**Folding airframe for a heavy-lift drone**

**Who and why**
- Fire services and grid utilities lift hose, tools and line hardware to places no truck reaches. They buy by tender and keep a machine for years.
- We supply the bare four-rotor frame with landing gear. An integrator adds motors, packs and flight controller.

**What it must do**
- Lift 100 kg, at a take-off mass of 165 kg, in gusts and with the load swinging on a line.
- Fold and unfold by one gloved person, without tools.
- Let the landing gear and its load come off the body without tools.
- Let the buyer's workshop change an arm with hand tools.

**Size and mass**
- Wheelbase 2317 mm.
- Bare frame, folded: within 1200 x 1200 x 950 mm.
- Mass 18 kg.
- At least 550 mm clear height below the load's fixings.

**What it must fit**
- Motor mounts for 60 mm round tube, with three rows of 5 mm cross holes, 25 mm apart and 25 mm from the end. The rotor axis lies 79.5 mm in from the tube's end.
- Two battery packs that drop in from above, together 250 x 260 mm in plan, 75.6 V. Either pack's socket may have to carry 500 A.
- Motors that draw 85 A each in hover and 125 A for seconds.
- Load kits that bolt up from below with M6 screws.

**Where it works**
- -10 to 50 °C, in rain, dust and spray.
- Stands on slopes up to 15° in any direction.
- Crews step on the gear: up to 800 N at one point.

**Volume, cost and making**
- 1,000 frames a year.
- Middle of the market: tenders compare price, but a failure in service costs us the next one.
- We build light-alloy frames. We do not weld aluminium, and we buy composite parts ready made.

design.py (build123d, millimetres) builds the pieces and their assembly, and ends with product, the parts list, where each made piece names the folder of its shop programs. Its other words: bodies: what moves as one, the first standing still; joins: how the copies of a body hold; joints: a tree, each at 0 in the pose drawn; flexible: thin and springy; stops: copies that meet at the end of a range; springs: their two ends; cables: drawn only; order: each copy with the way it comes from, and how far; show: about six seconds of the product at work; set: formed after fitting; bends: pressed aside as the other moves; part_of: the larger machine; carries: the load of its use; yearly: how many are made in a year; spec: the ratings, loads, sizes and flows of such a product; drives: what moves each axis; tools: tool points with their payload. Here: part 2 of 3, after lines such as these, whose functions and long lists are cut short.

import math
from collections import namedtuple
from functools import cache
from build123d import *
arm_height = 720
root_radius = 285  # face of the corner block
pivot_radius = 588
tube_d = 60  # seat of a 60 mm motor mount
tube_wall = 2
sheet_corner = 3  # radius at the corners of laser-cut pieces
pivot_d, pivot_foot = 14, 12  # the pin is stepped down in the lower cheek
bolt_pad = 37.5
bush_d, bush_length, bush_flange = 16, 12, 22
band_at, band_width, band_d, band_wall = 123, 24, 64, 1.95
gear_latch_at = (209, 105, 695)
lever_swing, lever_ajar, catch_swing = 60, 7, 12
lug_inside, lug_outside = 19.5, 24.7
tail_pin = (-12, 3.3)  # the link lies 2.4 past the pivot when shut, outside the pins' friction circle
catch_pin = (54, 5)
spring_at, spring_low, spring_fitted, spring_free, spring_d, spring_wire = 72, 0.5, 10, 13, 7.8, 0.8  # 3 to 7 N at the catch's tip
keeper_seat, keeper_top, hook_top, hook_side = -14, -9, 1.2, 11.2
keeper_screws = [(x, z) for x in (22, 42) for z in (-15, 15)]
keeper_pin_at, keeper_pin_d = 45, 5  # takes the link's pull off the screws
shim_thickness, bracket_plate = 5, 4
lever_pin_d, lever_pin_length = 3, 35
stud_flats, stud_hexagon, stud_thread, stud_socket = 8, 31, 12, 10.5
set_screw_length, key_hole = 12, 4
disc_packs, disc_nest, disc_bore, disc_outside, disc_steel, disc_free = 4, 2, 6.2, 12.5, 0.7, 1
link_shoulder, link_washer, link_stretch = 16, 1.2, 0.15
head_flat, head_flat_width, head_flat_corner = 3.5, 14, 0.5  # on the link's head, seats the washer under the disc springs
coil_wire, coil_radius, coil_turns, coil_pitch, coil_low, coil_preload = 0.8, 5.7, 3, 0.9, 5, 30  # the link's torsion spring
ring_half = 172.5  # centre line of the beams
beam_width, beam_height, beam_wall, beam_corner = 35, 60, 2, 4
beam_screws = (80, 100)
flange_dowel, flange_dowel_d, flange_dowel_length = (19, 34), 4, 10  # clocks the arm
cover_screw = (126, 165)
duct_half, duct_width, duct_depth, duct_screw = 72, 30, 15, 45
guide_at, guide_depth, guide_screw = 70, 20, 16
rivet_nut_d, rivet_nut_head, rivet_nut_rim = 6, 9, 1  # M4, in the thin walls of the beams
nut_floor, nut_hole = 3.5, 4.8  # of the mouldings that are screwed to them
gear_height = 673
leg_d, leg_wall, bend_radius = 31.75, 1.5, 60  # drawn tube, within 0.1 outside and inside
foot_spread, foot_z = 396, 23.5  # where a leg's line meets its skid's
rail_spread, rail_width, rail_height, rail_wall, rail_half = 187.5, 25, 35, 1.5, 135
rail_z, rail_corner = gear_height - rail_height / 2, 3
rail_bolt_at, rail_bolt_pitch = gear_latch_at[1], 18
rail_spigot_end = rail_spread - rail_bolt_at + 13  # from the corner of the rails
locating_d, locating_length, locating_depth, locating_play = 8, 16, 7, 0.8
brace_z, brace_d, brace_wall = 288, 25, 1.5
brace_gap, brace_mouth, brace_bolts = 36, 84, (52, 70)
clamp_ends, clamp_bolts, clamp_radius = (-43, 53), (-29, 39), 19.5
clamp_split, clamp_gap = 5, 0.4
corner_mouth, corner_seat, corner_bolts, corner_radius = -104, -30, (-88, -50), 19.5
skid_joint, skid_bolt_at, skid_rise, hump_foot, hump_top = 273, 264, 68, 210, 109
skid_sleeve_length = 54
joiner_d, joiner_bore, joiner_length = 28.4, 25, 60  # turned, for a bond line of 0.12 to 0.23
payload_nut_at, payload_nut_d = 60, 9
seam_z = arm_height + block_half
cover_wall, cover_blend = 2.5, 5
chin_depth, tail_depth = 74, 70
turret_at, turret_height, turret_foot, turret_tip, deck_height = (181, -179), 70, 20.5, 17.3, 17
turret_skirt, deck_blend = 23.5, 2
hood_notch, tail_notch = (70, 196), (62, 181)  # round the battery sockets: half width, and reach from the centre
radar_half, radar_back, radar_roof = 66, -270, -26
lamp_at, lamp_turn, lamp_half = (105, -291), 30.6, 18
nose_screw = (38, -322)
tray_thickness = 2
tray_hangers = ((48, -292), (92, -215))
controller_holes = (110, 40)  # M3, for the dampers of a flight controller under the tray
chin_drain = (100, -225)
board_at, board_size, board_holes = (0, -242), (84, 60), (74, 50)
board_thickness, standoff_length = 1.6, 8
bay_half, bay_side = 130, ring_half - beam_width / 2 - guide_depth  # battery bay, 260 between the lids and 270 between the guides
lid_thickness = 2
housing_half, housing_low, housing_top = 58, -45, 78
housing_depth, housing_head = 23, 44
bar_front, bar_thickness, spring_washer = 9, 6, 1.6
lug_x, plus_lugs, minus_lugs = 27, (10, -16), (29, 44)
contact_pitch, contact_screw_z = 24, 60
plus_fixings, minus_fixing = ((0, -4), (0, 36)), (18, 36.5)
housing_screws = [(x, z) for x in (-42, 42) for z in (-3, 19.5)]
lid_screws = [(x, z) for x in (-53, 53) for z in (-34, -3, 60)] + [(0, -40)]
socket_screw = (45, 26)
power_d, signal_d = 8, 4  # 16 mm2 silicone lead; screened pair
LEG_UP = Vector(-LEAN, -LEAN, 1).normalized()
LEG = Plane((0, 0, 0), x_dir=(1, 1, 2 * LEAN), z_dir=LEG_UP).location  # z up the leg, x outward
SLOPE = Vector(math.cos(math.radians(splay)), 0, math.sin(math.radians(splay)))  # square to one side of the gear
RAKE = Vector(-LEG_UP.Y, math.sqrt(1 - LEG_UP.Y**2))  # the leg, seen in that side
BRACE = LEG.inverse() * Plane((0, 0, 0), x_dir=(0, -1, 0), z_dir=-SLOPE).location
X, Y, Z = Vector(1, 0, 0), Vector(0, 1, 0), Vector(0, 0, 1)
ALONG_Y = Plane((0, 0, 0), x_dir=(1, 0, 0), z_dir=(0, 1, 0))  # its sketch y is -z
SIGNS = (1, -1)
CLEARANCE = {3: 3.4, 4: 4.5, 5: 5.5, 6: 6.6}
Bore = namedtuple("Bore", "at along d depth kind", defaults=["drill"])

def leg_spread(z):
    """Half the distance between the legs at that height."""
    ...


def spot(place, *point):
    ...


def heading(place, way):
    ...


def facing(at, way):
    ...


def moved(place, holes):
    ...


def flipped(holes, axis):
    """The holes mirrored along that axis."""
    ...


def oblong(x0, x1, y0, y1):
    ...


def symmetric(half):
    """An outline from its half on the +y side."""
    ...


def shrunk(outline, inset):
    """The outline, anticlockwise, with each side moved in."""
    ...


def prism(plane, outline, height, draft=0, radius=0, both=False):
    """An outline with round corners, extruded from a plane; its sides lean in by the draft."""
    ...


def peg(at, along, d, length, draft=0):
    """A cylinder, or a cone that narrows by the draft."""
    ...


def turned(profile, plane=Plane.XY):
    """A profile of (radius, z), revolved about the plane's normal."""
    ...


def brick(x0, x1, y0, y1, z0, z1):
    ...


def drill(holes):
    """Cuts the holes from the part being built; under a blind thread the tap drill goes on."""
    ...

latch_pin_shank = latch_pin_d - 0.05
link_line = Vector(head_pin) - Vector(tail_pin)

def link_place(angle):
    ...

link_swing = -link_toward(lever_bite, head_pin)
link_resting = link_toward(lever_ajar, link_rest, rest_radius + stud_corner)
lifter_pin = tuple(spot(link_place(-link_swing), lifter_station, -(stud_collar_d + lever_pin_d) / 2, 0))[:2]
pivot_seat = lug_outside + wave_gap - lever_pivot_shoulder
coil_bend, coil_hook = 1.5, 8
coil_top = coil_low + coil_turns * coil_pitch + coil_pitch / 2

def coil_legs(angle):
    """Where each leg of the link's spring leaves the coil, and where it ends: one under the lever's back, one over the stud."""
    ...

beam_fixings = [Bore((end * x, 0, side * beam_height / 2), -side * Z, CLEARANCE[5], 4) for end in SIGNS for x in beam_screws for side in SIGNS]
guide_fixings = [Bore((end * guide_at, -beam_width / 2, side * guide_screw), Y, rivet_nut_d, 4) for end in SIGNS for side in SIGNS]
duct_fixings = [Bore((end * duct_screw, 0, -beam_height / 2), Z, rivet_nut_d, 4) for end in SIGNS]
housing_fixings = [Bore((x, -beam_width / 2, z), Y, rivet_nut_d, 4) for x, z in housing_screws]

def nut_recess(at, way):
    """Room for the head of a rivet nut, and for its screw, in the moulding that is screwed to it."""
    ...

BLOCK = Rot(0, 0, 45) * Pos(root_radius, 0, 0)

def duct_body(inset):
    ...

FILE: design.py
def make_cable_duct():
    with BuildPart() as duct:
        add(duct_body(0))
        add(duct_body(2), mode=Mode.SUBTRACT)
        for end in SIGNS:
            add(peg((end * duct_screw, 0, duct_depth), -Z, 13, duct_depth, 1))
            add([peg((end * duct_screw, 0, duct_depth), -Z, 9, duct_depth - nut_floor, 1), nut_recess((end * duct_screw, 0, 0), Z)], mode=Mode.SUBTRACT)
    return duct.part


# ---------------------------------------------------------------- landing gear

SIDE = Plane((foot_spread, 0, foot_z), x_dir=Y, z_dir=SLOPE).location  # legs and skid of one side lie in its XY plane
leg_length = (rail_z - foot_z) / LEG_UP.Z + corner_seat  # from the corner of the bend
leg_path = [Vector(skid_joint, 0), Vector(foot_spread, 0), Vector(foot_spread - RAKE.X * leg_length, RAKE.Y * leg_length)]
skid_path = [Vector(side * x, y) for side in (-1, 1) for x, y in ((skid_joint, 0), (hump_foot, 0), (hump_top, skid_rise))[::-side]]
skid_holes = [Bore((side * skid_bolt_at, 0, 25), -Z, CLEARANCE[5], 50) for side in SIGNS]


def leg_station(z):
    return Pos(leg_spread(z), leg_spread(z), z) * LEG


def leg_bolt_holes(stations):
    return [Bore((25, 0, z), -X, CLEARANCE[5], 50) for z in stations]


leg_holes = moved(SIDE.inverse() * leg_station(rail_z), leg_bolt_holes(corner_bolts)) + moved(SIDE.inverse() * leg_station(brace_z), leg_bolt_holes(clamp_bolts))


def bent_tube(points, holes):
    with BuildPart() as tube:
        with BuildLine() as path:
            FilletPolyline(*points, radius=bend_radius)
        with BuildSketch(Plane(points[0], z_dir=points[1] - points[0])):
            Circle(leg_d / 2)
            Circle(leg_d / 2 - leg_wall, mode=Mode.SUBTRACT)
        sweep(path=path.wire())
        drill(holes)
    return tube.part


def make_leg():
    return bent_tube(leg_path, leg_holes)


def make_mirrored_leg():
    return mirror(make_leg(), Plane.YZ)


def make_skid():
    return bent_tube(skid_path, skid_holes)


joiner_holes = [Bore((skid_bolt_at - skid_joint, 0, 25), -Z, CLEARANCE[5], 50)]


def make_skid_joiner():
    with BuildPart() as joiner:
        with BuildSketch(Plane.YZ):
            Circle(joiner_d / 2)
            Circle(joiner_bore / 2, mode=Mode.SUBTRACT)
        extrude(amount=joiner_length / 2, both=True)
        chamfer([rim for rim in joiner.edges().filter_by(GeomType.CIRCLE) if rim.radius > joiner_bore / 2 + 1], 0.5)
        drill(joiner_holes)
    return joiner.part


def make_skid_sleeve():
    half = skid_sleeve_length / 2
    with BuildPart() as sleeve:
        add(turned([(leg_d / 2 + 0.2, 0), (leg_d / 2 + 0.45, half), (foot_z - 0.6, half), (foot_z, half - 0.6), (foot_z, half - 2.4), (clamp_radius + 0.4, half - 3.4), (clamp_radius, half - 9), (clamp_radius, 0)], Plane.YZ))
        mirror(about=Plane.YZ)
        add([peg((0, 0, side * 25), -side * Z, CLEARANCE[5] + 0.4, 10, 1) for side in SIGNS], mode=Mode.SUBTRACT)
    return sleeve.part


brace_half = leg_spread(brace_z) - brace_gap
brace_holes = [Bore((end * (leg_spread(brace_z) - x), 0, 20), -Z, CLEARANCE[4], 40) for end in SIGNS for x in brace_bolts]


def make_brace():
    with BuildPart() as brace:
        with BuildSketch(Plane.YZ):
            Circle(brace_d / 2)
            Circle(brace_d / 2 - brace_wall, mode=Mode.SUBTRACT)
        extrude(amount=brace_half, both=True)
        drill(brace_holes)
    return brace.part


def gusset(outline):
    """A web between a leg and a brace, which thins toward its tip."""
    with BuildPart() as web:
        add(prism(Plane.XY, outline, 5, both=True))
        add(prism(ALONG_Y, symmetric([(-20, 2.6), (100, 1.2)]), 100, both=True), mode=Mode.INTERSECT)
    return BRACE * web.part


def on_leg(along, out=clamp_radius - 2):
    """A point in the plane of leg and brace."""
    return (RAKE.X * along + RAKE.Y * out, RAKE.Y * along - RAKE.X * out)


def brace_socket_radius(x):
    return 16 + (brace_mouth - x) * 0.01


CORNER = leg_station(rail_z).inverse()  # the product's axes, seen from a gear corner
UPRIGHT = LEG.inverse()
clamp_gate = -46.7  # a flat at its lowest edge
clamp_socket_holes = moved(BRACE, [Bore((x, 0, 20), -Z, CLEARANCE[4], 40) for x in brace_bolts])
clamp_holes = leg_bolt_holes(clamp_bolts) + clamp_socket_holes + flipped(clamp_socket_holes, Y)


@cache
def brace_core():
    return BRACE * peg((brace_mouth, 0, 0), -X, brace_d + 1.1, brace_mouth, 0.5) - peg((0, 0, -100), Z, leg_d + 6, 200)


def clamp_sleeve():
    (low, high), bead = clamp_ends, clamp_radius + 1.2
    return turned([(0, low), (bead, low), (bead, low + 3), (clamp_radius, low + 7), (clamp_radius, high - 7), (bead, high - 3), (bead, high), (0, high)])


def clamp_channel():
    """The leg's bed, open outward."""
    return peg((0, 0, -100), Z, leg_d, 200) + prism(Plane.XY, symmetric([(0, leg_d / 2), (30, leg_d / 2 + 1)]), 100, both=True)


@cache
def clamp_moulding():
    low, high = clamp_ends
    with BuildPart() as clamp:
        add(BRACE * turned([(0, 0), (brace_socket_radius(0), 0), (brace_socket_radius(brace_mouth), brace_mouth), (0, brace_mouth)], Plane.YZ))
        add(gusset([on_leg(low + 6), (brace_mouth - 2, -15), (brace_mouth - 2, 15), on_leg(high - 14)]))
        split(bisect_by=Plane.XZ)
        mirror(about=Plane.XZ)
        add(clamp_sleeve())
        add([clamp_channel(), brace_core(), mirror(brace_core(), Plane.XZ, mode=Mode.PRIVATE)], mode=Mode.SUBTRACT)
        split(bisect_by=Plane.YZ.offset(clamp_split), keep=Keep.BOTTOM)
        split(bisect_by=Plane(UPRIGHT).offset(clamp_gate))
    return clamp.part


def make_brace_clamp():
    with BuildPart() as clamp:
        add(clamp_moulding())
        drill(clamp_holes)
    return clamp.part


def make_clamp_cap():
    low, high = clamp_ends
    with BuildPart() as cap:
        add(clamp_sleeve())
        add(prism(Plane.YZ.offset(clamp_split + clamp_gap), oblong(-30, 30, low, high), 20, 1), mode=Mode.INTERSECT)
        add([peg((0, 0, low), Z, leg_d, high - low), *(peg((25, 0, z), -X, CLEARANCE[5] + 0.3, 12, 1) for z in clamp_bolts)], mode=Mode.SUBTRACT)
    return cap.part


rail_holes = [Bore((end * rail_bolt_at, rail_width / 2, side * rail_bolt_pitch / 2), -Y, CLEARANCE[5], rail_width) for end in SIGNS for side in SIGNS]
payload_holes = [Bore((end * payload_nut_at, 0, -rail_height / 2), Z, payload_nut_d, 4) for end in SIGNS]


def make_gear_rail():
    with BuildPart() as rail:
        with BuildSketch(Plane.YZ):
            RectangleRounded(rail_width, rail_height, rail_corner)
            RectangleRounded(rail_width - 2 * rail_wall, rail_height - 2 * rail_wall, rail_corner - rail_wall, mode=Mode.SUBTRACT)
        extrude(amount=rail_half, both=True)
        drill(rail_holes + payload_holes)
    return rail.part


RAIL = CORNER * Plane((rail_spread, rail_spread, rail_z), x_dir=-Y, z_dir=-X).location
PAD = CORNER * Pos(leg_spread(gear_height), leg_spread(gear_height), gear_height)
corner_rail_holes = moved(RAIL, [Bore((rail_spread - rail_bolt_at, side * rail_bolt_pitch / 2, -15), Z, CLEARANCE[5], 30) for side in SIGNS])
gear_corner_holes = leg_bolt_holes(corner_bolts) + corner_rail_holes + flipped(corner_rail_holes, Y) + moved(PAD, [Bore((0, 0, 0), -Z, locating_d - 0.03, 12, "ream")])
corner_bore = leg_d + 0.35  # the leg is bonded in it
tenon_outline = shrunk(oblong(-rail_height / 2, rail_height / 2, -rail_width / 2, rail_width / 2), rail_wall + 0.2)  # milled, so that the bolts clamp the drawn rail on it
tenon_length, tenon_corner, tenon_lead = rail_spigot_end - rail_spread + rail_half, 3, 0.6
knee_in, knee_out, knee_low = rail_spread - rail_width / 2, rail_spread + rail_width / 2 + 0.7, rail_z - rail_height / 2 - 0.7


@cache
def gear_corner_core():
    """The hollow of the socket, of the knee and of both spigots."""
    near, far, mouth = rail_spread - 30, rail_spread + 7.5, rail_spread - rail_spigot_end - 1
    plan = [(far, mouth), (far, far - 9), (far - 9, far), (mouth, far), (mouth, far - 15), (near, far - 15), (near, near + 12), (near + 12, near), (far - 15, near), (far - 15, mouth)]
    with BuildPart() as core:
        add(turned([(0, corner_mouth - 1), (leg_d / 2 - 1, corner_mouth - 1), (leg_d / 2 - 1.5, corner_seat - 1), (leg_d / 2 - 2.5, corner_seat - 1), (leg_d / 2 - 3, 40), (0, 40)]))
        split(bisect_by=Plane(CORNER).offset(rail_z + 12), keep=Keep.BOTTOM)
        add(CORNER * prism(Plane.XY.offset(rail_z), plan, 12, radius=2, both=True))
    return core.part


@cache
def gear_corner_casting():
    start, shoulder, end = rail_width / 2, rail_spread - rail_half, rail_spigot_end
    high, wide = rail_height / 2, rail_width / 2
    with BuildPart() as corner:
        add(RAIL * prism(Plane.YZ.offset(start), oblong(-high - 0.7, high + 0.7, -wide - 0.7, wide + 0.7), shoulder - start, 0.95, 3.7))
        add(RAIL * prism(Plane.YZ.offset(shoulder), shrunk(tenon_outline, -1.5), end - shoulder, 0.6, tenon_corner + 1))
        with BuildPart(mode=Mode.PRIVATE) as web:
            add(prism(Plane.XY, [(start + 2, -12), (shoulder - 1, -12), (shoulder - 1, -high), (start - 7, -88), (start - 14, -88), (start - 14, -70)], 5, both=True))
            add(prism(ALONG_Y, symmetric([(-20, 3.5), (60, 2.2)]), 110, both=True), mode=Mode.INTERSECT)
        add(RAIL * Pos(0, -high, 0) * Rot(8, 0, 0) * Pos(0, high, 0) * web.part)
        split(bisect_by=Plane.XZ)
        mirror(about=Plane.XZ)
        with BuildPart(mode=Mode.PRIVATE) as knee:  # rounds the ring's corner, and slopes down to the leg
            add(prism(Plane.XY.offset(knee_low - 30), [(knee_in, knee_in), (knee_out, knee_in), (knee_out, knee_out - 14), (knee_out - 14, knee_out), (knee_in, knee_out)], 80))
            split(bisect_by=Plane((knee_out, knee_in, knee_low + 3), z_dir=(-0.25, -0.25, 1)))
        add(CORNER * knee.part)
        add(turned([(0, corner_mouth), (corner_radius + 1, corner_mouth), (corner_radius + 1, corner_mouth + 3), (corner_radius, corner_mouth + 12), (corner_radius, 50), (0, 50)]))
        split(bisect_by=Plane(PAD), keep=Keep.BOTTOM)
        add(gear_corner_core(), mode=Mode.SUBTRACT)
    return corner.part


def make_gear_corner():
    with BuildPart() as corner:
        add(gear_corner_casting())
        shoulder = Plane.YZ.offset(rail_spigot_end - tenon_length)
        with BuildPart(mode=Mode.PRIVATE) as tenon:
            add(prism(shoulder, tenon_outline, tenon_length, radius=tenon_corner))
            chamfer(tenon.edges().group_by(Axis.X)[-1], tenon_lead)
        chips = RAIL * (prism(shoulder, shrunk(tenon_outline, -4), tenon_length + 1) - tenon.part)
        add([chips, mirror(chips, Plane.XZ, mode=Mode.PRIVATE)], mode=Mode.SUBTRACT)
        add(turned([(0, corner_mouth - 1), (corner_bore / 2 + 1.6, corner_mouth - 1), (corner_bore / 2, corner_mouth + 0.6), (corner_bore / 2, corner_seat), (0, corner_seat)]), mode=Mode.SUBTRACT)
        drill(gear_corner_holes)
    return corner.part


# ---------------------------------------------------------------- covers

# Each facet is three points on the +x side.
nose_facets = [((75, -345.3, 0), (146, -303.3, 0), (142, -299.3, 10)), ((0, -146, 0), (50, -146, 0), (0, -148, 46))]
crown_profile = [(-348, 0), (-342, 22), (-270, 47), (-158, 61), (-148.5, 44)]
crown_facets = [((73, -342, 22), (88, -215, 57), (97, -215, 50)), ((88, -215, 57), (79, -158, 61), (110, -152, 48)), ((112, -300, 0), (112, -200, 0), (110, -200, 50)), ((75, -347, 0), (146, -305, 0), (142, -301, 10)), ((80, -345, 0), (99, -313, 0), (78, -338, 20))]
panel_facet = ((80, -338, 17), (141, -300, 10), (97, -215, 46.5))  # sunk below the crown and the shoulder
panel_step = ((97, -215, 50), (147, -241, 24), (95, -221, 43))
shoulder_facets = [
    ((97, -215, 50), (147, -241, 24), (112, -152, 47)),
    ((141, -298, 11), (145, -241, 25), (160, -240, 14)),
    ((147, -305, 0), (167, -230, 0), (163, -230, 14)),
    ((152, -235, 22), (137, -150, 33), (158, -235, 10)),
    ((0, -345, 0), (50, -345, 0), (0, -339, 22)),
    ((0, -340, 19), (50, -340, 19), (0, -215, 52)),
    ((0, -215, 52), (50, -215, 52), (0, -150, 52)),
]
deck_outline = [(110, -250), (163, -241), (208, -190), (204, -155), (110, -150)]
beak_facets = [
    ((0, -348, 0), (76, -348, 0), (68, -308, -chin_depth)),
    ((76, -347, 0), (147, -305, 0), (134, -276, -chin_depth)),
    ((80, -345, 0), (99, -313, 0), (84, -306, -chin_depth)),
]
chin_facets = [
    ((0, -346, 0), (76, -346, 0), (68, -306, -chin_depth)),
    ((75, -345.3, 0), (146, -303.3, 0), (133, -274.3, -chin_depth)),
    ((147, -305, 0), (167, -230, 0), (161, -230, -chin_depth)),
    ((167, -230, 0), (128, -191, 0), (126, -191, -chin_depth)),
    ((0, -190.5, 0), (50, -190.5, 0), (0, -192, -chin_depth)),
    ((0, -250, -chin_depth), (50, -250, -chin_depth), (0, -200, -chin_depth)),
]
tail_facets = [
    ((0, 146, 43), (62, 146, 43), (70, 225, 33)),
    ((62, 146, 43), (70, 225, 33), (148, 125, 9)),
    ((0, 225, 33), (70, 225, 33), (0, 238, 18)),
    ((0, 238, 18), (70, 238, 18), (0, 241, -70)),
    ((70, 238, 18), (128, 208, 0), (131, 209, -70)),
    ((128, 208, 0), (158, 128, 0), (154, 128, 10)),
    ((62, 146, 20), (148, 118, 0), (62, 150, 43)),
]


def blended(blank, facets, inside, inset):
    """A blank cut back to the facets on both sides, with its edges rounded; with an inset, the room inside it."""
    with BuildPart() as body:
        add(blank)
        for a, b, c in (map(Vector, facet) for facet in facets):
            normal = (b - a).cross(c - a).normalized()
            inward = normal if normal.dot(Vector(inside) - a) > 0 else -normal
            split(bisect_by=Plane(a + inward * cover_blend, z_dir=inward))
        offset(amount=cover_blend - inset, kind=Kind.ARC)
        split(bisect_by=Plane.YZ)
        mirror(about=Plane.YZ)
    return body.part


@cache
def crown_blank():
    nose, brow, middle, horn, rear = (Vector(p) for p in crown_profile)
    with BuildPart() as crown:
        with BuildSketch(Plane.YZ.offset(-10)):
            with BuildLine():
                ThreePointArc(brow, middle, horn)
                Polyline(horn, rear, (rear.X + 2, -25), nose + (nose - brow) * 1.1, brow)
            make_face()
            offset(amount=-cover_blend, kind=Kind.INTERSECTION)
        extrude(amount=130, dir=X)
    return crown.part


@cache
def hood_body(inset):
    """The hood as a solid; with an inset, the room under it."""
    low, inside = -bool(inset), (0, -250, 10)
    deck = prism(Plane.XY.offset(low), shrunk(deck_outline, inset), deck_height - inset - low, 3, 18 - inset)
    foot = [(turret_foot - inset, low), (turret_foot - inset, deck_height - 3)] if inset else [(turret_skirt + 0.5, low), (turret_skirt, deck_height - 0.5), (turret_foot, deck_height + 1)]
    turret = turned([(0, low), *foot, (turret_tip - inset, turret_height - inset), (0, turret_height - inset)], Plane((*turret_at, 0)))
    shoulder = brick(-10, 200, -360, -140, -10, 70)
    with BuildPart() as hood:
        with BuildPart() as antenna:
            add(turret)
            fillet(antenna.edges().group_by(Axis.Z)[-1], 4 - inset)
            if not inset:
                fillet(antenna.edges().filter_by(GeomType.CIRCLE).filter_by_position(Axis.Z, deck_height, deck_height + 2), 4)
        with BuildPart() as shelf:
            add(deck)
            if not inset:
                fillet(shelf.edges().group_by(Axis.Z)[-1], deck_blend)
        mirror(about=Plane.YZ)
        add(blended(shoulder, [*nose_facets, panel_facet, *shoulder_facets], inside, inset))
        add(blended(shoulder, [nose_facets[1], panel_step, *shoulder_facets], (0, -180, 10), inset))
        add(blended(crown_blank(), crown_facets, inside, inset))
        split(bisect_by=Plane.XY.offset(low))
        add(prism(Plane((0, 0, 70), x_dir=X, z_dir=-Z), shrunk(oblong(-hood_notch[0], hood_notch[0], 100, hood_notch[1]), -inset), 75, 5, 6 + inset), mode=Mode.SUBTRACT)
    return hood.part


def well(at, way, depth, screw):
    """A boss, and the recess for a screw's head in it, whose floor lies a wall's thickness past that point."""
    return peg(at, way, 13.4, depth, -0.7), [peg(Vector(at) + way * cover_wall, way, 9, depth, -0.7), peg(at, way, screw, 4)]


def make_hood():
    with BuildPart() as hood:
        add(hood_body(0))
        add(hood_body(cover_wall), mode=Mode.SUBTRACT)
        for side in SIGNS:
            boss, recess = well((side * cover_screw[0], -cover_screw[1], 0), Z, 60, CLEARANCE[4])
            add(boss & hood_body(cover_wall / 2))
            add(peg((side * nose_screw[0], nose_screw[1], 0), Z, 7, 40, -0.7) & hood_body(cover_wall / 2))
            add([*recess, peg((side * nose_screw[0], nose_screw[1], 0), Z, 2.9, 40, 0.55) & hood_body(cover_wall)], mode=Mode.SUBTRACT)
    return hood.part


@cache
def chin_body(inset):
    with BuildPart() as chin:
        add(blended(brick(-10, 200, -360, -180, -90, 10), chin_facets, (0, -250, -20), inset))
        add(blended(brick(-10, 110, -360, -285, -90, 10), [*beak_facets, chin_facets[-1]], (0, -300, -20), inset))
        split(bisect_by=Plane.XY.offset(bool(inset)), keep=Keep.BOTTOM)
        under = Plane.XY.offset(-chin_depth - 1)
        add(prism(under, shrunk(oblong(-radar_half, radar_half, -400, radar_back), -inset), chin_depth + 1 + radar_roof + inset, 6, 10 + inset), mode=Mode.SUBTRACT)  # seat for radar and camera
        for side in SIGNS:  # seats for lamps
            lamp = Pos(side * lamp_at[0], lamp_at[1], -chin_depth - 1) * Rot(0, 0, side * lamp_turn)
            add(prism(lamp, oblong(-lamp_half - inset, lamp_half + inset, -60, 4 + inset), 100, 3, 3 + inset) & prism(lamp * Plane.YZ.location, [(7 + inset, -1), (-11.5 + inset, 42 + inset), (-60, 42 + inset), (-60, -1)], 30, both=True), mode=Mode.SUBTRACT)
    return chin.part


tray_z = arm_height + beam_height / 2 - seam_z
chin_wells = [(nose_screw, 0, 3.8), *((at, tray_z, CLEARANCE[4]) for at in tray_hangers)]


def chin_relief():
    """Room for the tray."""
    return prism(Plane((0, 0, 1), x_dir=X, z_dir=-Z), oblong(-112, 112, 180, 200), 1.5 - tray_z, 5)


def make_chin():
    with BuildPart() as chin:
        add(chin_body(0))
        add(chin_body(cover_wall), mode=Mode.SUBTRACT)
        add(chin_relief(), mode=Mode.SUBTRACT)
        for side in SIGNS:
            add(peg((side * chin_drain[0], chin_drain[1], -chin_depth), Z, 5, cover_wall), mode=Mode.SUBTRACT)
            for (x, y), top, screw in chin_wells:
                boss, recess = well((side * x, y, top), -Z, 80, screw)
                add(boss & chin_body(cover_wall / 2))
                add(recess, mode=Mode.SUBTRACT)
    return chin.part


@cache
def tail_body(inset):
    with BuildPart() as tail:
        add(blended(brick(-10, 170, 100, 250, -80, 50), tail_facets, (0, 200, 0), inset))
        split(bisect_by=Plane.XY.offset(-tail_depth - bool(inset)))
        for side in SIGNS:  # pockets for the screws
            x, y = side * cover_screw[0], cover_screw[1]
            add(prism(Plane.XY.offset(cover_wall - inset * 1.2), shrunk(oblong(x - 6.5, x + 6.5, y - 6.5, 250), -inset), 40, -4, 3 + inset), mode=Mode.SUBTRACT)
        add(prism(Plane((0, 0, 50), x_dir=X, z_dir=-Z), shrunk(oblong(-tail_notch[0], tail_notch[0], -tail_notch[1], -100), -inset), 130, 1, 4 + inset), mode=Mode.SUBTRACT)
    return tail.part


@cache
def tail_reliefs():
    """Room for the frame, for the leads and for the batteries."""
    frame = prism(Plane.XY.offset(-80), [(-200, 90), (200, 90), (200, 262), (131, 193), (-131, 193), (-200, 262)], 80, 1)
    return frame, prism(Plane.XZ.offset(-152), [(-138, -1), (138, -1), (60, 26), (-60, 26)], 60), prism(Plane.XY.offset(-1), oblong(-bay_side - 1.5, bay_side + 1.5, 0, bay_half + 1.5), 50, 1, 3)


def make_tail_cover():
    with BuildPart() as tail:
        add(tail_body(0))
        for room in (tail_body(cover_wall), *tail_reliefs()):
            add(room, mode=Mode.SUBTRACT)
        drill([Bore((side * cover_screw[0], cover_screw[1], 0), Z, CLEARANCE[4], cover_wall) for side in SIGNS])
    return tail.part


board_posts = [(board_at[0] + a * board_holes[0] / 2, board_at[1] + b * board_holes[1] / 2) for a in SIGNS for b in SIGNS]
tray_half_outline = [(66, -186), (66, -162), (92, -162), (92, -186), (106, -196), (106, -275), (62, -303)]
tray_outline = [*tray_half_outline, *((-x, y) for x, y in reversed(tray_half_outline))]
tray_holes = [(side * beam_screws[0], -ring_half, CLEARANCE[5]) for side in SIGNS] + [(side * x, y, 5.4) for side in SIGNS for x, y in tray_hangers]
tray_holes += [(x, y, 4.2) for x, y in board_posts] + [(side * 72, y, 18) for side in SIGNS for y in (-240, -266)]
tray_holes += [(board_at[0] + a * controller_holes[0] / 2, board_at[1] + b * controller_holes[1] / 2, CLEARANCE[3]) for a in SIGNS for b in SIGNS]


def make_avionics_tray():
    with BuildPart() as tray:
        with BuildSketch() as sketch:
            Polygon(*tray_outline, align=None)
            fillet(sketch.vertices(), sheet_corner)
            for x, y, d in tray_holes:
                with Locations((x, y)):
                    Circle(d / 2, mode=Mode.SUBTRACT)
        extrude(amount=tray_thickness)
    return tray.part


def make_hub_board():
    with BuildPart() as board:
        with BuildSketch():
            Rectangle(*board_size)
            with GridLocations(*board_holes, 2, 2):
                Circle(1.6, mode=Mode.SUBTRACT)
        extrude(amount=board_thickness)
    return board.part


# ---------------------------------------------------------------- battery sockets and distribution

lead_y = bar_front - 3.75
lid_knee = 64
housing_floor = housing_depth - cover_wall
bar_fixings = [*plus_fixings, *((side * minus_fixing[0], minus_fixing[1]) for side in SIGNS)]
housing_holes = [Bore((side * socket_screw[0], socket_screw[1], housing_top), -Z, CLEARANCE[4], 5) for side in SIGNS]
fuse_taps, fuse_reach, fuse_d, fuse_length, fuse_tongue = ((4.5, 49.3), (23.7, 49.3)), (-6.2, -4.3), 7, 30, 0.8  # on the backs of the bars
hub_lead_holes = [(x + fuse_reach[0], z + fuse_reach[1]) for x, z in fuse_taps]
seal_half, seal_depth, seal_squeeze = 6, 11.4, 0.3  # grommets in the lead slots
barrier_x, barrier_z, barrier_top = 10.75, 20, 5  # ribs between the poles
drain_x = 30
lid_head = 5.5
housing_draft = 0.6


@cache
def housing_body(inset):
    front = ALONG_Y.offset(-bool(inset))
    with BuildPart() as body:
        add(prism(front, oblong(inset - housing_half, housing_half - inset, inset - housing_top, -housing_low - inset), housing_head - inset + bool(inset), housing_draft, 5 - inset))
        add(prism(Plane.YZ, [(housing_depth - inset, -60), (housing_depth - inset, 50 + inset), (60, 52 + inset), (60, -60)], 70, both=True), mode=Mode.SUBTRACT)  # lies on the beam
    return body.part


@cache
def housing_reliefs():
    """The slope under the lid, the notch for the contacts, the slots for the leads, and the drains."""
    slope = prism(Plane.YZ, [(-1, lid_knee - 7 / 6), (18, lid_knee + 21), (-1, lid_knee + 21)], 70, both=True)
    notch = prism(ALONG_Y, oblong(-35, 35, -housing_top - 5, -housing_top + 6), 21, 1)
    slots = [prism(Plane.YZ, [(-1, z - seal_half), (seal_depth, z - seal_half + 0.3), (seal_depth, z + seal_half - 0.3), (-1, z + seal_half)], 70, both=True) for z in plus_lugs + minus_lugs]
    drains = [prism(ALONG_Y.offset(-1), oblong(side * drain_x - 2.5, side * drain_x + 2.5, -housing_low - 4, -housing_low + 2), 3.5, 3) for side in SIGNS]
    return slope, notch, *slots, *drains

def boss_cores():
    """Hollows the lid's bosses from behind."""
    return [peg((x, 14.5, z), Y, 3.8, housing_head, -0.6) for x, z in lid_screws]


@cache
def housing_moulding():
    with BuildPart() as housing:
        add(housing_body(0))
        add(housing_body(cover_wall), mode=Mode.SUBTRACT)
        with BuildPart() as bosses:
            add([peg((x, 0, z), Y, 7, housing_head, -0.6) for x, z in lid_screws])
            add([peg((x, bar_front + bar_thickness, z), Y, 8, 8, -1) for x, z in bar_fixings])
            add([peg((x, housing_depth - nut_floor, z), Y, 10, nut_floor, -10) for x, z in housing_screws])
            for side in SIGNS:
                for rib in (oblong(barrier_x - 0.9, barrier_x + 0.9, barrier_z - 0.9, 52), oblong(barrier_x - 0.9, 35, barrier_z - 0.9, barrier_z + 0.9)):
                    add(prism(Plane.XZ.offset(-housing_floor - 1), [(side * x, z) for x, z in rib], housing_floor + 1 - barrier_top, 0.6))
            add(housing_body(cover_wall / 2), mode=Mode.INTERSECT)
        for relief in housing_reliefs():
            add(relief, mode=Mode.SUBTRACT)
        add([peg((x, 0, z), Y, 2.4, 12.5, 0.55) for x, z in lid_screws] + boss_cores(), mode=Mode.SUBTRACT)
        add([peg((x, bar_front + bar_thickness, z), Y, 4, 6) for x, z in bar_fixings], mode=Mode.SUBTRACT)
        add([peg((x, housing_floor, z), Y, fuse_d, 3) for x, z in hub_lead_holes], mode=Mode.SUBTRACT)
        add([nut_recess((x, housing_depth, z), -Y) for x, z in housing_screws], mode=Mode.SUBTRACT)
    return housing.part


def make_socket_housing():
    with BuildPart() as housing:
        add(housing_moulding())
        drill(housing_holes)
    return housing.part


lid_profile = [(0, -50), (0, lid_knee), (11.7, lid_knee + 13.65), (9.1, lid_knee + 13.6), (5.4, lid_knee + 9.3), (3.9, lid_knee + 9.1), (-0.4, lid_knee + 4.2), (-0.5, lid_knee + 2.7), (-lid_thickness, lid_knee + 1), (-lid_thickness, -50)]


def make_housing_lid():
    with BuildPart() as lid:
        add(prism(Plane.YZ, lid_profile, 70, both=True))
        add(prism(Plane.XZ.offset(-12), oblong(-housing_half - 0.2, housing_half + 0.2, housing_low - 0.2, 90), 16, 1, 5), mode=Mode.INTERSECT)
        add([peg((x, -lid_thickness, z), Y, 3.2, lid_thickness) for x, z in lid_screws], mode=Mode.SUBTRACT)
        add([peg((x, -lid_thickness, z), Y, lid_head + 0.4, lid_thickness - 0.5, 45) for x, z in lid_screws], mode=Mode.SUBTRACT)  # the heads lie flush, as the batteries slide by
    return lid.part


bar_top = contact_screw_z + 8
plus_half_outline = [(9, bar_top), (9, 18), (35, 18), (35, 2), (9, 2), (9, -8), (35, -8), (35, -24)]
plus_outline = [*plus_half_outline, *((-x, y) for x, y in reversed(plus_half_outline))]
minus_outline = oblong(12.5, 35, 22, bar_top)
plus_bar_holes = [Bore((side * lug_x, z, bar_thickness), -Z, 6, bar_thickness, "tap") for side in SIGNS for z in plus_lugs]
plus_bar_holes += [Bore((*at, bar_thickness), -Z, CLEARANCE[d], bar_thickness) for at, d in (*((at, 3) for at in plus_fixings), ((0, contact_screw_z), 6))]
minus_bar_holes = [Bore((lug_x, z, bar_thickness), -Z, 6, bar_thickness, "tap") for z in minus_lugs]
minus_bar_holes += [Bore((*at, bar_thickness), -Z, CLEARANCE[d], bar_thickness) for at, d in ((minus_fixing, 3), ((contact_pitch, contact_screw_z), 6))]
plus_bar_holes += [Bore((*fuse_taps[0], bar_thickness), -Z, 3, bar_thickness, "tap")]
minus_bar_holes += [Bore((*fuse_taps[1], bar_thickness), -Z, 3, bar_thickness, "tap")]


def bus_bar(outline, holes):
    with BuildPart() as bar:
        add(prism(Plane.XY, outline, bar_thickness, radius=sheet_corner))
        drill(holes)
    return bar.part


def make_plus_bar():
    return bus_bar(plus_outline, plus_bar_holes)


def make_minus_bar():
    return bus_bar(minus_outline, minus_bar_holes)


socket_base = 8
gasket_thickness, gasket_squeeze = 1.5, 0.25
socket_seat = housing_top - socket_screw[1] * math.tan(math.radians(housing_draft))
socket_low = socket_seat + gasket_thickness - gasket_squeeze
socket_outline, socket_corner = oblong(-52, 52, 9, 38), 4
tab_y = bar_front + bar_thickness
gasket_windows = [oblong(n * contact_pitch - 9, n * contact_pitch + 9, tab_y, tab_y + bar_thickness) for n in (-1, 0, 1)]


def make_socket_gasket():  # closes the housing's notch and the joint with its lid
    with BuildPart() as gasket:
        add(prism(Plane.XY, socket_outline, gasket_thickness, radius=socket_corner))
        add([prism(Plane.XY, window, gasket_thickness) for window in gasket_windows], mode=Mode.SUBTRACT)
        drill([Bore((side * socket_screw[0], socket_screw[1], 0), Z, CLEARANCE[4], gasket_thickness) for side in SIGNS])
    return gasket.part


def make_socket_body():
    with BuildPart() as body:
        add(prism(Plane.XY.offset(socket_low), socket_outline, socket_base, 5, socket_corner))
        add([brick(side * contact_pitch / 2 - 1.2, side * contact_pitch / 2 + 1.2, 12, 32, socket_low + socket_base, socket_low + 21) for side in SIGNS])  # between the poles
        add([brick(x, x + 33, 32, 36, socket_low + socket_base, socket_low + 18) for x in (-35, 2)])  # keys the plug
        add([brick(n * contact_pitch - 9, n * contact_pitch + 9, tab_y, tab_y + bar_thickness, 60, 100) for n in (-1, 0, 1)], mode=Mode.SUBTRACT)
        drill([h._replace(at=Vector(h.at) + 12 * Z, depth=14) for h in housing_holes])
    return body.part


def make_socket_contact():
    top = socket_low + socket_base
    with BuildPart() as contact:
        add([brick(-9, 9, tab_y, tab_y + bar_thickness, contact_screw_z - 7, top), brick(-10.5, 10.5, tab_y, 30, top, top + 2)])
        add([prism(Plane.YZ.offset(x), [(tab_y, top + 2), (30, top + 2), (30, top + 10), (28, top + 12), (tab_y + 2, top + 12), (tab_y, top + 10)], 1.2, both=True) for x in (-9, -3, 3, 9)])
        drill([Bore((0, tab_y, contact_screw_z), Y, 6, bar_thickness)])
    return contact.part


# ---------------------------------------------------------------- standard parts

def make_cable_lug():
    with BuildPart() as lug:
        with BuildSketch():
            Circle(6)
            with Locations((3, 0)):
                Rectangle(6.2, 12)
            Circle(3.2, mode=Mode.SUBTRACT)
        extrude(amount=2)
        with BuildSketch(Plane.YZ.offset(6)), Locations((0, 1)):
            RectangleRounded(12, 2, 0.4)
        with BuildSketch(Plane.YZ.offset(13)), Locations((0, 3.75)):
            RectangleRounded(7.5, 7.5, 3.73)
        loft()
        add(peg((13, 0, 3.75), X, 7.5, 11))
        drill([Bore((24, 0, 3.75), -X, 5.5, 11)])
    return lug.part


def make_pivot_bush():
    return turned([(pivot_d / 2, 1 - bush_length), (bush_d / 2 - 0.2, 1 - bush_length), (bush_d / 2, 1.6 - bush_length), (bush_d / 2, 0), (bush_flange / 2, 0), (bush_flange / 2, 0.95), (pivot_d / 2, 0.95)])


def with_key(profile, top, flats, depth):
    with BuildPart() as screw:
        add(turned(profile))
        with BuildSketch(Plane.XY.offset(top)):
            RegularPolygon(flats / 2, 6, major_radius=False)
        extrude(amount=-depth, mode=Mode.SUBTRACT)
    return screw.part


def button_screw(d, length):
    head, high, key = {3: (5.7, 1.65, 2), 4: (7.6, 2.2, 2.5), 5: (9.5, 2.75, 3), 6: (10.5, 3.3, 4)}[d]
    return with_key([(0, -length), (0.38 * d, -length), (d / 2, 0.12 * d - length), (d / 2, 0), (head / 2, 0), (head / 2, 0.15 * high), (0.45 * head, 0.4 * high), (0.34 * head, 0.78 * high), (0.23 * head, high), (0, high)], high, key, 0.55 * high)


def tapping_screw(d, length):
    return with_key([(0, -length), (0.1 * d, -length), (d / 2, 0.8 * d - length), (d / 2, 0), (0.95 * d, 0), (0.95 * d, 0.48 * d), (0.62 * d, 0.83 * d), (0, 0.83 * d)], 0.83 * d, 0.6 * d, 0.4 * d)


def cap_screw(d, length):
    return with_key([(0, -length), (0.38 * d, -length), (d / 2, 0.12 * d - length), (d / 2, 0), (0.85 * d, 0), (0.85 * d, 0.9 * d), (0.77 * d, d), (0, d)], d, 0.8 * d, 0.55 * d)


def shoulder_screw(length, thread, head):
    """A shoulder of 6 and an M5 thread; the shoulder's end lies at z = 0."""
    top = length + head
    return with_key([(0, -thread), (1.9, -thread), (2.5, 0.6 - thread), (2.5, 0), (2.99, 0), (2.99, length), (5, length), (5, top - 0.5), (4.5, top), (0, top)], top, 3, 0.55 * head)


def make_set_screw():  # its tip lies at z = 0
    return with_key([(0, 0), (1.25, 0), (1.25, 1.2), (2, 1.9), (2, set_screw_length - 0.4), (1.6, set_screw_length), (0, set_screw_length)], set_screw_length, 2, 2.5)


def countersunk_screw(d, length):
    return with_key([(0, -length), (0.1 * d, -length), (d / 2, 0.8 * d - length), (d / 2, (d - lid_head) / 2 - 0.2), (lid_head / 2, -0.2), (lid_head / 2, -0.1), (0, -0.1)], 0, 0.6 * d, 0.4 * d)


def nut(d, flats, hexagon, height):
    with BuildPart() as part:
        with BuildSketch():
            RegularPolygon(flats / 2, 6, major_radius=False)
        extrude(amount=hexagon)
        if height > hexagon:
            add(peg((0, 0, hexagon), Z, 0.94 * flats, height - hexagon, 15))
        drill([Bore((0, 0, 0), Z, d, height)])
    return part.part


def ring(bore, d, low, high):
    return turned(oblong(bore / 2, d / 2, low, high))


def dowel(d, length):
    return turned([(0, 0), (0.4 * d, 0), (d / 2, 0.1 * d), (d / 2, length - 0.1 * d), (0.4 * d, length), (0, length)])


def spring_pin(d, wall, length):
    with BuildPart() as pin:
        add(ring(d - 2 * wall, d, 0, length))
        add(brick(-0.18, 0.18, -d, 0, 0, length), mode=Mode.SUBTRACT)
    return pin.part


disc_stack, pack_steel = link_shoulder - latch_pin_shank / 2 - head_flat - link_washer, disc_nest * disc_steel


def make_disc_springs():  # as they sit at rest, 0.48 short of their free height, with an inner rim at each end
    cone = disc_stack / disc_packs - pack_steel
    rims = [(disc_bore / 2, disc_outside / 2)[::side] for side in (SIGNS * disc_packs)[:disc_packs]]
    with BuildPart() as stack:
        for n, (low, high) in enumerate(rims):
            z, seam = n * (pack_steel + cone), math.copysign(0.3, high - low)
            add(turned([(low, z), (low + seam, z), (high, z + cone), (high, z + cone + pack_steel), (high - seam, z + cone + pack_steel), (low, z + pack_steel)]))
            film = [(low, z + disc_steel), (high - seam, z + cone + disc_steel)]  # the grease between the two discs of a pair
            add(turned([(r, h - 0.01) for r, h in film] + [(r, h + 0.01) for r, h in film[::-1]]), mode=Mode.SUBTRACT)
    return stack.part


def make_fuse_lead():
    with BuildPart() as fuse:
        with BuildSketch():
            SlotCenterPoint(Vector(fuse_reach) / 2, fuse_reach, 6.4)
            Circle(1.6, mode=Mode.SUBTRACT)
        extrude(amount=-fuse_tongue)
        add(turned([(0, fuse_tongue), (1.7, fuse_tongue), (1.7, 2.6), (fuse_d / 2, 2.6), (fuse_d / 2, fuse_length - 5), (1.8, fuse_length), (0, fuse_length)], Plane((*fuse_reach, 0), z_dir=-Z)))
    return fuse.part


def make_blanking_plug():
    return turned([(0, 1.2), (4.6, 1.2), (4.6, 0), (fuse_d / 2, 0), (fuse_d / 2, -cover_wall - 0.1), (fuse_d / 2 + 0.4, -cover_wall - 0.1), (fuse_d / 2 - 0.6, -4.6), (0, -4.6)])


def make_lead_seal():
    with BuildPart() as seal:
        add(prism(Plane.YZ, oblong(0, seal_depth + seal_squeeze, -seal_half - seal_squeeze, seal_half + seal_squeeze), 1.4, both=True))
        add([prism(Plane.YZ.offset(x), oblong(0, seal_depth + 1.2, -seal_half - 1.2, seal_half + 1.2), 1.4) for x in (-2.8, 1.4)])
        drill([Bore((-3, lead_y, 0), X, power_d, 6)])
    return seal.part


def make_spring_washer():
    with BuildPart() as washer:
        add(ring(6.1, 11.8, 0, spring_washer))
        add(brick(0, 6, -0.2, 0.2, 0, spring_washer), mode=Mode.SUBTRACT)
    return washer.part


def make_rivet_nut():
    return turned([(2, -10), (2.6, -10), (rivet_nut_d / 2, -9.6), (rivet_nut_d / 2, 0), (rivet_nut_head / 2, 0), (rivet_nut_head / 2, rivet_nut_rim), (2.35, rivet_nut_rim), (2.35, -5.5), (2, -5.5)])


RIVET_NUT_D = 6  # thread
RIVET_NUT_BODY = 8.9  # body diameter
RIVET_NUT_HEAD = 13  # head diameter
RIVET_NUT_HT = 1.5  # head thickness
RIVET_NUT_L = 15.5  # whole length before setting
RIVET_NUT_TL = 6.5  # threaded length, at the far end
RIVET_NUT_NECK = 7.2  # bore of the thin-walled neck


def make_payload_nut():
    with BuildPart() as nut:
        Cylinder(RIVET_NUT_HEAD / 2, RIVET_NUT_HT, align=(Align.CENTER, Align.CENTER, Align.MIN))
        Cylinder(RIVET_NUT_BODY / 2, RIVET_NUT_L - RIVET_NUT_HT, align=(Align.CENTER, Align.CENTER, Align.MAX))
        chamfer(nut.faces().sort_by(Axis.Z)[0].edges(), 0.4)
        with Locations((0, 0, (RIVET_NUT_HT - RIVET_NUT_L) / 2 - 0.3)):
            with PolarLocations(RIVET_NUT_BODY / 2, 24):  # straight knurl
                Box(0.3, 0.06 * RIVET_NUT_BODY, RIVET_NUT_L - RIVET_NUT_HT - 0.6, mode=Mode.SUBTRACT)
        Cylinder(RIVET_NUT_D / 2, 3 * RIVET_NUT_L, mode=Mode.SUBTRACT)
        with Locations((0, 0, RIVET_NUT_HT - RIVET_NUT_L + RIVET_NUT_TL)):  # the neck that folds
            Cylinder(RIVET_NUT_NECK / 2, RIVET_NUT_L, align=(Align.CENTER, Align.CENTER, Align.MIN), mode=Mode.SUBTRACT)
    return nut.part


def make_blind_rivet():
    grip = band_d / 2 - tube_d / 2 + tube_wall + 0.05
    return turned([(0, -8.4), (0.8, -8.4), (1.5, -7.8), (2.3, -5.3), (1.6, -grip), (1.6, 0), (3.35, 0), (3.35, 0.45), (2.1, 1.1), (1, 1.3), (1, 0.4), (0, 0.4)])


def make_clinch_nut():
    return turned([(2, -0.9), (2.7, -0.9), (2.7, 0), (3.95, 0), (3.95, 2), (2, 2)])


# ---------------------------------------------------------------- where each copy stands, and the order of assembly

# Screws in tapped metal go in with medium threadlocker, save those that carry current. The latches' pins are greased.
# Bonded joints take structural epoxy on masked, primed faces. The arms are bonded in a jig that sets the motor holes square to the
# pivot and to the flange's dowel; the tubes' glass ply and sealed ends keep the carbon off the aluminium, and their bolts go in wet.
places, bodies, joins, joints, stops, springs, bends, cables = {}, {"gear": []}, [], [], [], [], [], []


def numbers(vector):
    return [round(v, 3) for v in Vector(vector)]


def copy(piece, place, body):
    places.setdefault(piece, []).append(place)
    name = f"{piece}-{len(places[piece])}"
    bodies.setdefault(body, []).append(name)
    return name


class Stage:
    """Steps of assembly that are carried out on one bench."""

    def __init__(self, name, body):
        self.name, self.body, self.steps = name, body, []

    def step(self, name, way, travel):
        self.steps.append({"put": [name], "from": numbers(way), "travel": travel} if self.steps else {"put": [name]})

    def put(self, piece, place, way=Z, travel=60, body=None):
        """Adds a copy, which comes along its own direction "way"."""
        name = copy(piece, place, body or self.body)
        self.step(name, heading(place, way), travel)
        return name

    def take(self, stage, way=Z, travel=100, then=None):
        """Adds what was built on another bench; it leaves along "way", and then by a second move if one is given."""
        move = {"path": [numbers(way * travel), numbers(then)]} if then else {"from": numbers(way), "travel": travel}
        self.steps += [{"group": stage.name, "steps": stage.steps}, {"put": ["@" + stage.name], **(move if self.steps else {})}]

    def screw(self, size, place, at, way, body=None, deep=2):
        """A screw whose head bears at that point and looks that way."""
        return self.put(f"Screw {size}", place * facing(at, way), Z, float(size.split("x")[1]) + deep, body)

    def terminal(self, size, place, at, way):
        """A screw that carries current, on its spring washer."""
        self.put("Spring washer", place * facing(at, way), Z, 12)
        self.screw(size, place, Vector(at) + way * spring_washer, way, deep=bar_front)

    def bolt(self, size, place, at, way, grip):
        self.screw(size, place, at, way)
        self.put(f"Lock nut {size.split('x')[0]}", place * facing(Vector(at) - way * grip, -way), Z, 12)


def hinge(name, on, moves, place, at, **words):
    joints.append({"name": name, "type": "hinge", "on": on, "moves": moves, "at": numbers(spot(place, *at)), "axis": numbers(heading(place, Z)), **words})


def fit_latch(stage, name, seat, carrier, on, keeper=None):
    """Builds a lever with its link and catch, and hangs it between the carrier's lugs: shut on its keeper, or else ajar."""
    lever_body, link_body, head_body, catch_body = (f"{name} {part}" for part in ("lever", "link", "head", "catch"))
    ajar, hang, pull = (0, 0, 0) if keeper else (lever_ajar, link_resting, -link_stretch)
    place = seat * Rot(0, 0, ajar)
    along = place * link_place(hang)
    stud_end, head_at = link_line.length - link_stretch - latch_pin_shank / 2, link_line.length + pull

    def on_link(x):
        return along * Pos(x, 0, 0) * Plane.YZ.location

    latch = Stage(f"{name} latch", lever_body)
    lever = latch.put("Lever", place)
    coil = latch.put("Gear link spring" if keeper else "Arm link spring", place * Pos(*tail_pin), -Y, 40)
    latch.put("Long pin", along, Z, 45, link_body)
    stud = copy("Link stud", on_link(stud_end - stud_hexagon), link_body)
    latch.steps.append({"put": [stud], "path": [numbers(heading(along, X) * 32), numbers(heading(place, -Y) * 40)]})
    latch.put("Set screw", along * Pos(0, 0, 3), Z, 20, link_body)
    head = latch.put("Short pin", along * Pos(head_at, 0, 0), -Y, 30, head_body)
    latch.put("Link washer", on_link(head_at + head_flat), -X, 30, head_body)
    discs = latch.put("Disc springs", on_link(head_at + head_flat + link_washer), -X, 30, head_body)
    screw = latch.put("Link screw", on_link(stud_end), Z, link_shoulder + stud_socket, link_body)
    spring = latch.put("Catch spring", place * Pos(spring_at, spring_low, 0) * ALONG_Y.location, -Z, 30)
    catch = latch.put("Catch", place, -Y, 40, catch_body)
    pins = [latch.put("Lever pin", place * Pos(*at, -lever_pin_length / 2), Z, 40) for at in (catch_pin, lifter_pin)]
    joins.extend([pin, lever, "press"] for pin in pins)
    stage.take(latch, heading(seat, Y), 60)
    for side in SIGNS:
        wave = stage.put("Wave washer", place * facing((0, 0, side * (lug_outside + 0.1)), side * Z), Z, 10, lever_body)
        stage.put("Lever pivot", place * facing((0, 0, side * pivot_seat), side * Z), Z, 18, lever_body)
    opened, flat = {catch_body: catch_swing, lever_body: lever_swing - ajar}, disc_stack - disc_packs * pack_steel - link_stretch
    hinge(lever_body, on, lever_body, seat, (0, 0, 0), range=[-ajar, lever_swing - ajar], after={catch_body: catch_swing, **({head_body: 0.4} if keeper else {link_body: -hang})}, holds_by=[catch, keeper] if keeper else [wave, carrier])
    hinge(link_body, lever_body, link_body, place, (*tail_pin, 0), range=[-link_swing - hang, -hang], after=opened)
    joints.append({"name": head_body, "type": "slide", "on": link_body, "moves": head_body, "at": numbers(spot(along, head_at, 0, 0)), "axis": numbers(heading(along, X)), "range": [-link_stretch - pull, flat - pull], "after": opened})
    hinge(catch_body, lever_body, catch_body, place, (*catch_pin, 0), range=[0, catch_swing])
    for joint, at, pair in (
        (lever_body, lever_swing - ajar, [lever, carrier]), (lever_body, -ajar, [lever, keeper or carrier]), (link_body, -hang, [head, lever]), (link_body, -link_swing - hang, [stud, pins[1]]),
        (head_body, -link_stretch - pull, [head, stud]), (head_body, flat - pull, [discs, screw]), (catch_body, 0, [catch, lever]),
    ):
        stops.append({"joint": joint, "at": at, "between": pair})
    back, over = (Vector(tail_pin) + tip for _, tip in coil_legs(hang))
    springs.extend([
        {"copy": spring, "from": [lever_body, numbers(spot(place, spring_at, spring_low + spring_fitted, 0))], "to": [catch_body, numbers(spot(place, spring_at, spring_low, 0))]},
        {"copy": coil, "from": [lever_body, numbers(spot(place, back.X, back.Y, coil_top))], "to": [link_body, numbers(spot(place, over.X, over.Y, coil_low - coil_hook))]},
        {"copy": discs, "from": [link_body, numbers(spot(along, stud_end + link_shoulder, 0, 0))], "to": [head_body, numbers(spot(along, head_at + head_flat + link_washer, 0, 0))]},
    ])
    return head


def fit_keeper(stage, seat, size, pin, wall):
    keeper = stage.put("Keeper", seat, Y, 30)
    for x, z in keeper_screws:
        stage.screw(size, seat, (x, keeper_top, z), Y)
    pin = stage.put(pin, seat * facing((keeper_pin_at, keeper_top, 0), -Y), -Z, 25)
    joins.extend([[pin, keeper, "press"], [pin, wall, "press"]])
    return keeper


def quarter(n):
    return Rot(0, 0, 90 * n)


def gear_latch_seats():
    return [quarter(n) * Plane((gear_latch_at[0], end * gear_latch_at[1], gear_latch_at[2]), x_dir=Z, z_dir=Y).location for n in (0, 2) for end in SIGNS]


def build_leg(n):
    stage = Stage(f"leg {n + 1}", "gear")
    side = quarter(0 if n in (0, 3) else 2) * SIDE
    hand = -1 if n % 2 else 1
    leg = stage.put("Mirrored leg" if n % 2 else "Leg", side)
    joiner = stage.put("Skid joiner", side * Pos(hand * skid_joint, 0, 0) * Rot(0, 0, 90 - 90 * hand), -X, 50)
    joins.append([joiner, leg, "glue"])
    clamp, corner = quarter(n) * leg_station(brace_z), quarter(n) * leg_station(rail_z)
    stage.put("Brace clamp", clamp, -X, 40)
    stage.put("Clamp cap", clamp, X, 30)
    for z in clamp_bolts:
        stage.bolt("M5x50", clamp, (clamp_radius, 0, z), X, 2 * clamp_radius)
    top = stage.put("Gear corner", corner, Z, 90)
    joins.append([leg, top, "glue"])
    for z in corner_bolts:
        stage.bolt("M5x50", corner, (corner_radius, 0, z), X, 2 * corner_radius)
    joins.append([stage.put("Locating pin", corner * PAD * Pos(0, 0, -locating_depth), Z, 20), top, "press"])
    return stage


def rail_place(n):
    return quarter(n - 1) * Pos(0, rail_spread, rail_z)


def build_rail(n):
    stage = Stage(f"rail {n + 1}", "gear")
    rail = stage.put("Gear rail", rail_place(n))
    for hole in payload_holes:
        joins.append([stage.put("Payload nut", rail_place(n) * facing(hole.at, -Z), Z, 18), rail, "crimp"])
    return stage


def brace_place(n):
    return quarter(n) * Plane((leg_spread(brace_z), 0, brace_z), x_dir=Y, z_dir=SLOPE).location


def bolt_brace(stage, n):
    for hole in brace_holes:
        radius = brace_socket_radius(leg_spread(brace_z) - abs(hole.at[0]))
        stage.bolt("M4x40", brace_place(n), (hole.at[0], 0, radius), Z, 2 * radius)


def bolt_rail(stage, n):
    """On the skids' sides these bolts hold the lever brackets too."""
    for hole in rail_holes:
        extra = 0 if n % 2 else bracket_plate
        stage.bolt("M5x35" if n % 2 else "M5x40", rail_place(n), Vector(hole.at) + extra * Y, Y, rail_width + extra)


def build_gear():
    gear, trestles = Stage("landing gear", "gear"), {}
    for n in (3, 1):
        stage = trestles[n] = Stage("front trestle" if n == 3 else "rear trestle", "gear")
        stage.take(build_leg(n))
        stage.take(build_rail(n), heading(rail_place(n), X), 50)
        stage.put("Brace", brace_place(n), -X, 60)
        stage.take(build_leg(n - 1), heading(quarter(n), -Y), 80)
        bolt_brace(stage, n)
        bolt_rail(stage, n)
    gear.take(trestles[3])
    for n, way in ((0, X), (2, -X)):
        side = quarter(n) * SIDE
        gear.take(build_rail(n), heading(rail_place(n), -way), 50)
        gear.put("Brace", brace_place(n), way, 60)
        gear.put("Skid sleeve", side * Pos(-way * skid_bolt_at), way, 80)
        gear.put("Skid", side, way, 60)
        gear.put("Skid sleeve", side * Pos(way * skid_bolt_at), way, 60)
    gear.take(trestles[1], Y, 80)
    for n in (0, 2):
        bolt_brace(gear, n)
        for hole in skid_holes:
            gear.bolt("M5x50", quarter(n) * SIDE, (hole.at[0], 0, clamp_radius), Z, 2 * clamp_radius)
    return gear


def beam_place(n):
    return quarter(n - 1) * Pos(0, ring_half, arm_height)


def block_place(n):
    return quarter(n) * Pos(0, 0, arm_height) * BLOCK


def arm_place(n):
    return block_place(n) * Pos(pivot_radius - root_radius, 0, 0)


def housing_place(n):
    return quarter(n - 1) * Pos(0, bay_half + lid_thickness, arm_height)


def fit_battery_socket(frame, n):
    place = housing_place(n)
    bars = place * Plane.XZ.offset(-tab_y).location
    stage = Stage("front socket" if n == 3 else "rear socket", "airframe")
    housing = stage.put("Socket housing", place)
    for x, z in bar_fixings:
        joins.append([stage.put("Insert M3", place * facing((x, tab_y, z), -Y), Z, 30), housing, "press"])  # melted in
    stage.put("Socket gasket", place * Pos(0, 0, socket_seat - gasket_squeeze / 2), Z, 20)
    socket = Stage(stage.name + " unit", "airframe")
    socket.put("Socket body", place)
    for k in (-1, 0, 1):
        socket.put("Socket contact", place * Pos(k * contact_pitch, 0, 0), Z, 50)
    stage.take(socket, Z, 40)
    for hole in housing_holes:
        stage.bolt("M4x20", place, (hole.at[0], hole.at[1], socket_low + socket_base), Z, socket_low + socket_base - socket_seat + cover_wall + 0.02)
    for bar, (x, z), hole in zip(("Plus bar", "Minus bar"), fuse_taps, hub_lead_holes):
        if n == 3:
            tapped = Stage("fused " + bar.lower(), "airframe")
            tapped.put(bar, bars)
            tapped.put("Fuse lead", bars * Pos(x, z, 0), -Z, 20)
            tapped.screw("M3x6", place, (x, tab_y + fuse_tongue, z), Y)
            stage.take(tapped, heading(bars, Z), 50)
        else:
            joins.append([stage.put("Blanking plug", place * facing((hole[0], housing_depth, hole[1]), Y), Z, 30), housing, "press"])
            stage.put(bar, bars, Z, 30)
    stage.put("Minus bar", bars * Pos(0, 0, bar_thickness) * Rot(0, 180, 0), -Z, 30)
    for x, z in bar_fixings:
        stage.screw("M3x10", place, (x, bar_front, z), -Y)
    for k in (-1, 0, 1):
        stage.terminal("M6x14", place, (k * contact_pitch, bar_front, contact_screw_z), -Y)
    frame.take(stage, heading(place, -Y), 60)
    for x, z in housing_screws:
        frame.screw("M4x14", place, (x, housing_depth - nut_floor, z), -Y, deep=housing_depth)


def connect_leads(frame, n):
    """The arms' leads are drawn in from the tubes' ends, lugs first. An arm comes off again at these lugs, which are reached from the bay."""
    place = housing_place(n)
    for side in SIGNS:
        for z in plus_lugs + minus_lugs:
            frame.put("Lead seal", place * Pos(side * (housing_half - cover_wall / 2), 0, z), -Y, 20)
            frame.put("Cable lug", place * Plane((side * lug_x, bar_front, z), x_dir=side * X, z_dir=-Y).location, Z, 20)
            frame.terminal("M6x10", place, (side * lug_x, bar_front - 2, z), -Y)
    frame.put("Housing lid", place, -Y, 30)
    for x, z in lid_screws:
        frame.screw("2.9x13", place, (x, -lid_thickness, z), -Y)


def build_beam(n, beams):
    stage = Stage(f"beam {n + 1}", "airframe")
    beam = stage.put("Cross beam" if n % 2 else "Side beam", beam_place(n))
    for hole in housing_fixings if n % 2 else guide_fixings + duct_fixings:
        joins.append([stage.put("Rivet nut", beam_place(n) * facing(hole.at, -hole.along), Z, 14), beam, "crimp"])
    beams[n] = beam
    return stage


def build_frame():
    """The ring is bonded and screwed on a flat table: 2 MPa in the bond in hover."""
    frame, ends, blocks, beams = Stage("upper frame", "airframe"), {}, {}, {}
    for n in (3, 1):
        stage = ends[n] = Stage("front end" if n == 3 else "rear end", "airframe")
        blocks[n] = stage.put("Corner block", block_place(n))
        stage.take(build_beam(n, beams), heading(beam_place(n), X), 90)
        blocks[n - 1] = stage.put("Corner block", block_place(n - 1), heading(BLOCK.inverse(), X), 90)
    frame.take(ends[3])
    for n in (0, 2):
        frame.take(build_beam(n, beams), Y, 90)
    frame.take(ends[1], Y, 90)
    for n in range(4):
        joins.extend([beams[n], blocks[end], "glue"] for end in (n, (n - 1) % 4))
        joins.append([frame.put("Flange dowel", block_place(n) * facing((-flange_dowel_length / 2, *flange_dowel), X), Z, 12), blocks[n], "press"])
    covers = Pos(0, 0, seam_z)
    tray = Stage("tray", "airframe")
    sheet = tray.put("Avionics tray", covers * Pos(0, 0, tray_z))
    for x, y in board_posts:
        joins.append([tray.put("Standoff", covers * Pos(x, y, tray_z), -Z, 12), sheet, "press"])
    for side in SIGNS:
        for x, y in tray_hangers:
            joins.append([tray.put("Clinch nut", covers * Pos(side * x, y, tray_z + tray_thickness), Z, 10), sheet, "press"])
    tray.put("Hub board", covers * Pos(*board_at, tray_z + standoff_length), Z, 20)
    for x, y in board_posts:
        tray.screw("M3x6", covers, (x, y, tray_z + standoff_length + board_thickness), Z)
    frame.take(tray, Z, 30)
    for n in range(4):
        for hole in beam_fixings:
            on_tray = n == 3 and hole.along.Z < 0 and abs(hole.at[0]) == beam_screws[0]
            frame.screw("M5x10" if on_tray else "M5x8", beam_place(n), Vector(hole.at) + on_tray * tray_thickness * Z, -hole.along)
    keepers = []
    for seat, corner in zip(gear_latch_seats(), (0, 3, 2, 1)):
        frame.put("Keeper shim", seat * Plane.XZ.offset(-keeper_seat).location, -Z, 20)
        keepers.append(fit_keeper(frame, seat, "M4x20", "Long keeper pin", blocks[corner]))
    for n in (0, 2):
        for end in SIGNS:
            place = beam_place(n) * Pos(end * guide_at, -beam_width / 2, 0) * Plane.XZ.location
            frame.put("Battery guide", place, Z, 20)
            for side in SIGNS:
                frame.screw("M4x14", place, (0, side * guide_screw, nut_floor), Z, deep=guide_depth)
        duct = beam_place(n) * Pos(0, 0, -beam_height / 2) * Rot(180, 0, 0)
        frame.put("Cable duct", duct, Z, 20)
        for end in SIGNS:
            frame.screw("M4x14", duct, (end * duct_screw, 0, nut_floor), Z, deep=duct_depth)
    return frame, keepers


def fit_cross_bolt(stage, place, x):
    stage.screw("M5x75", place, (x, 0, -bolt_pad), -Z)
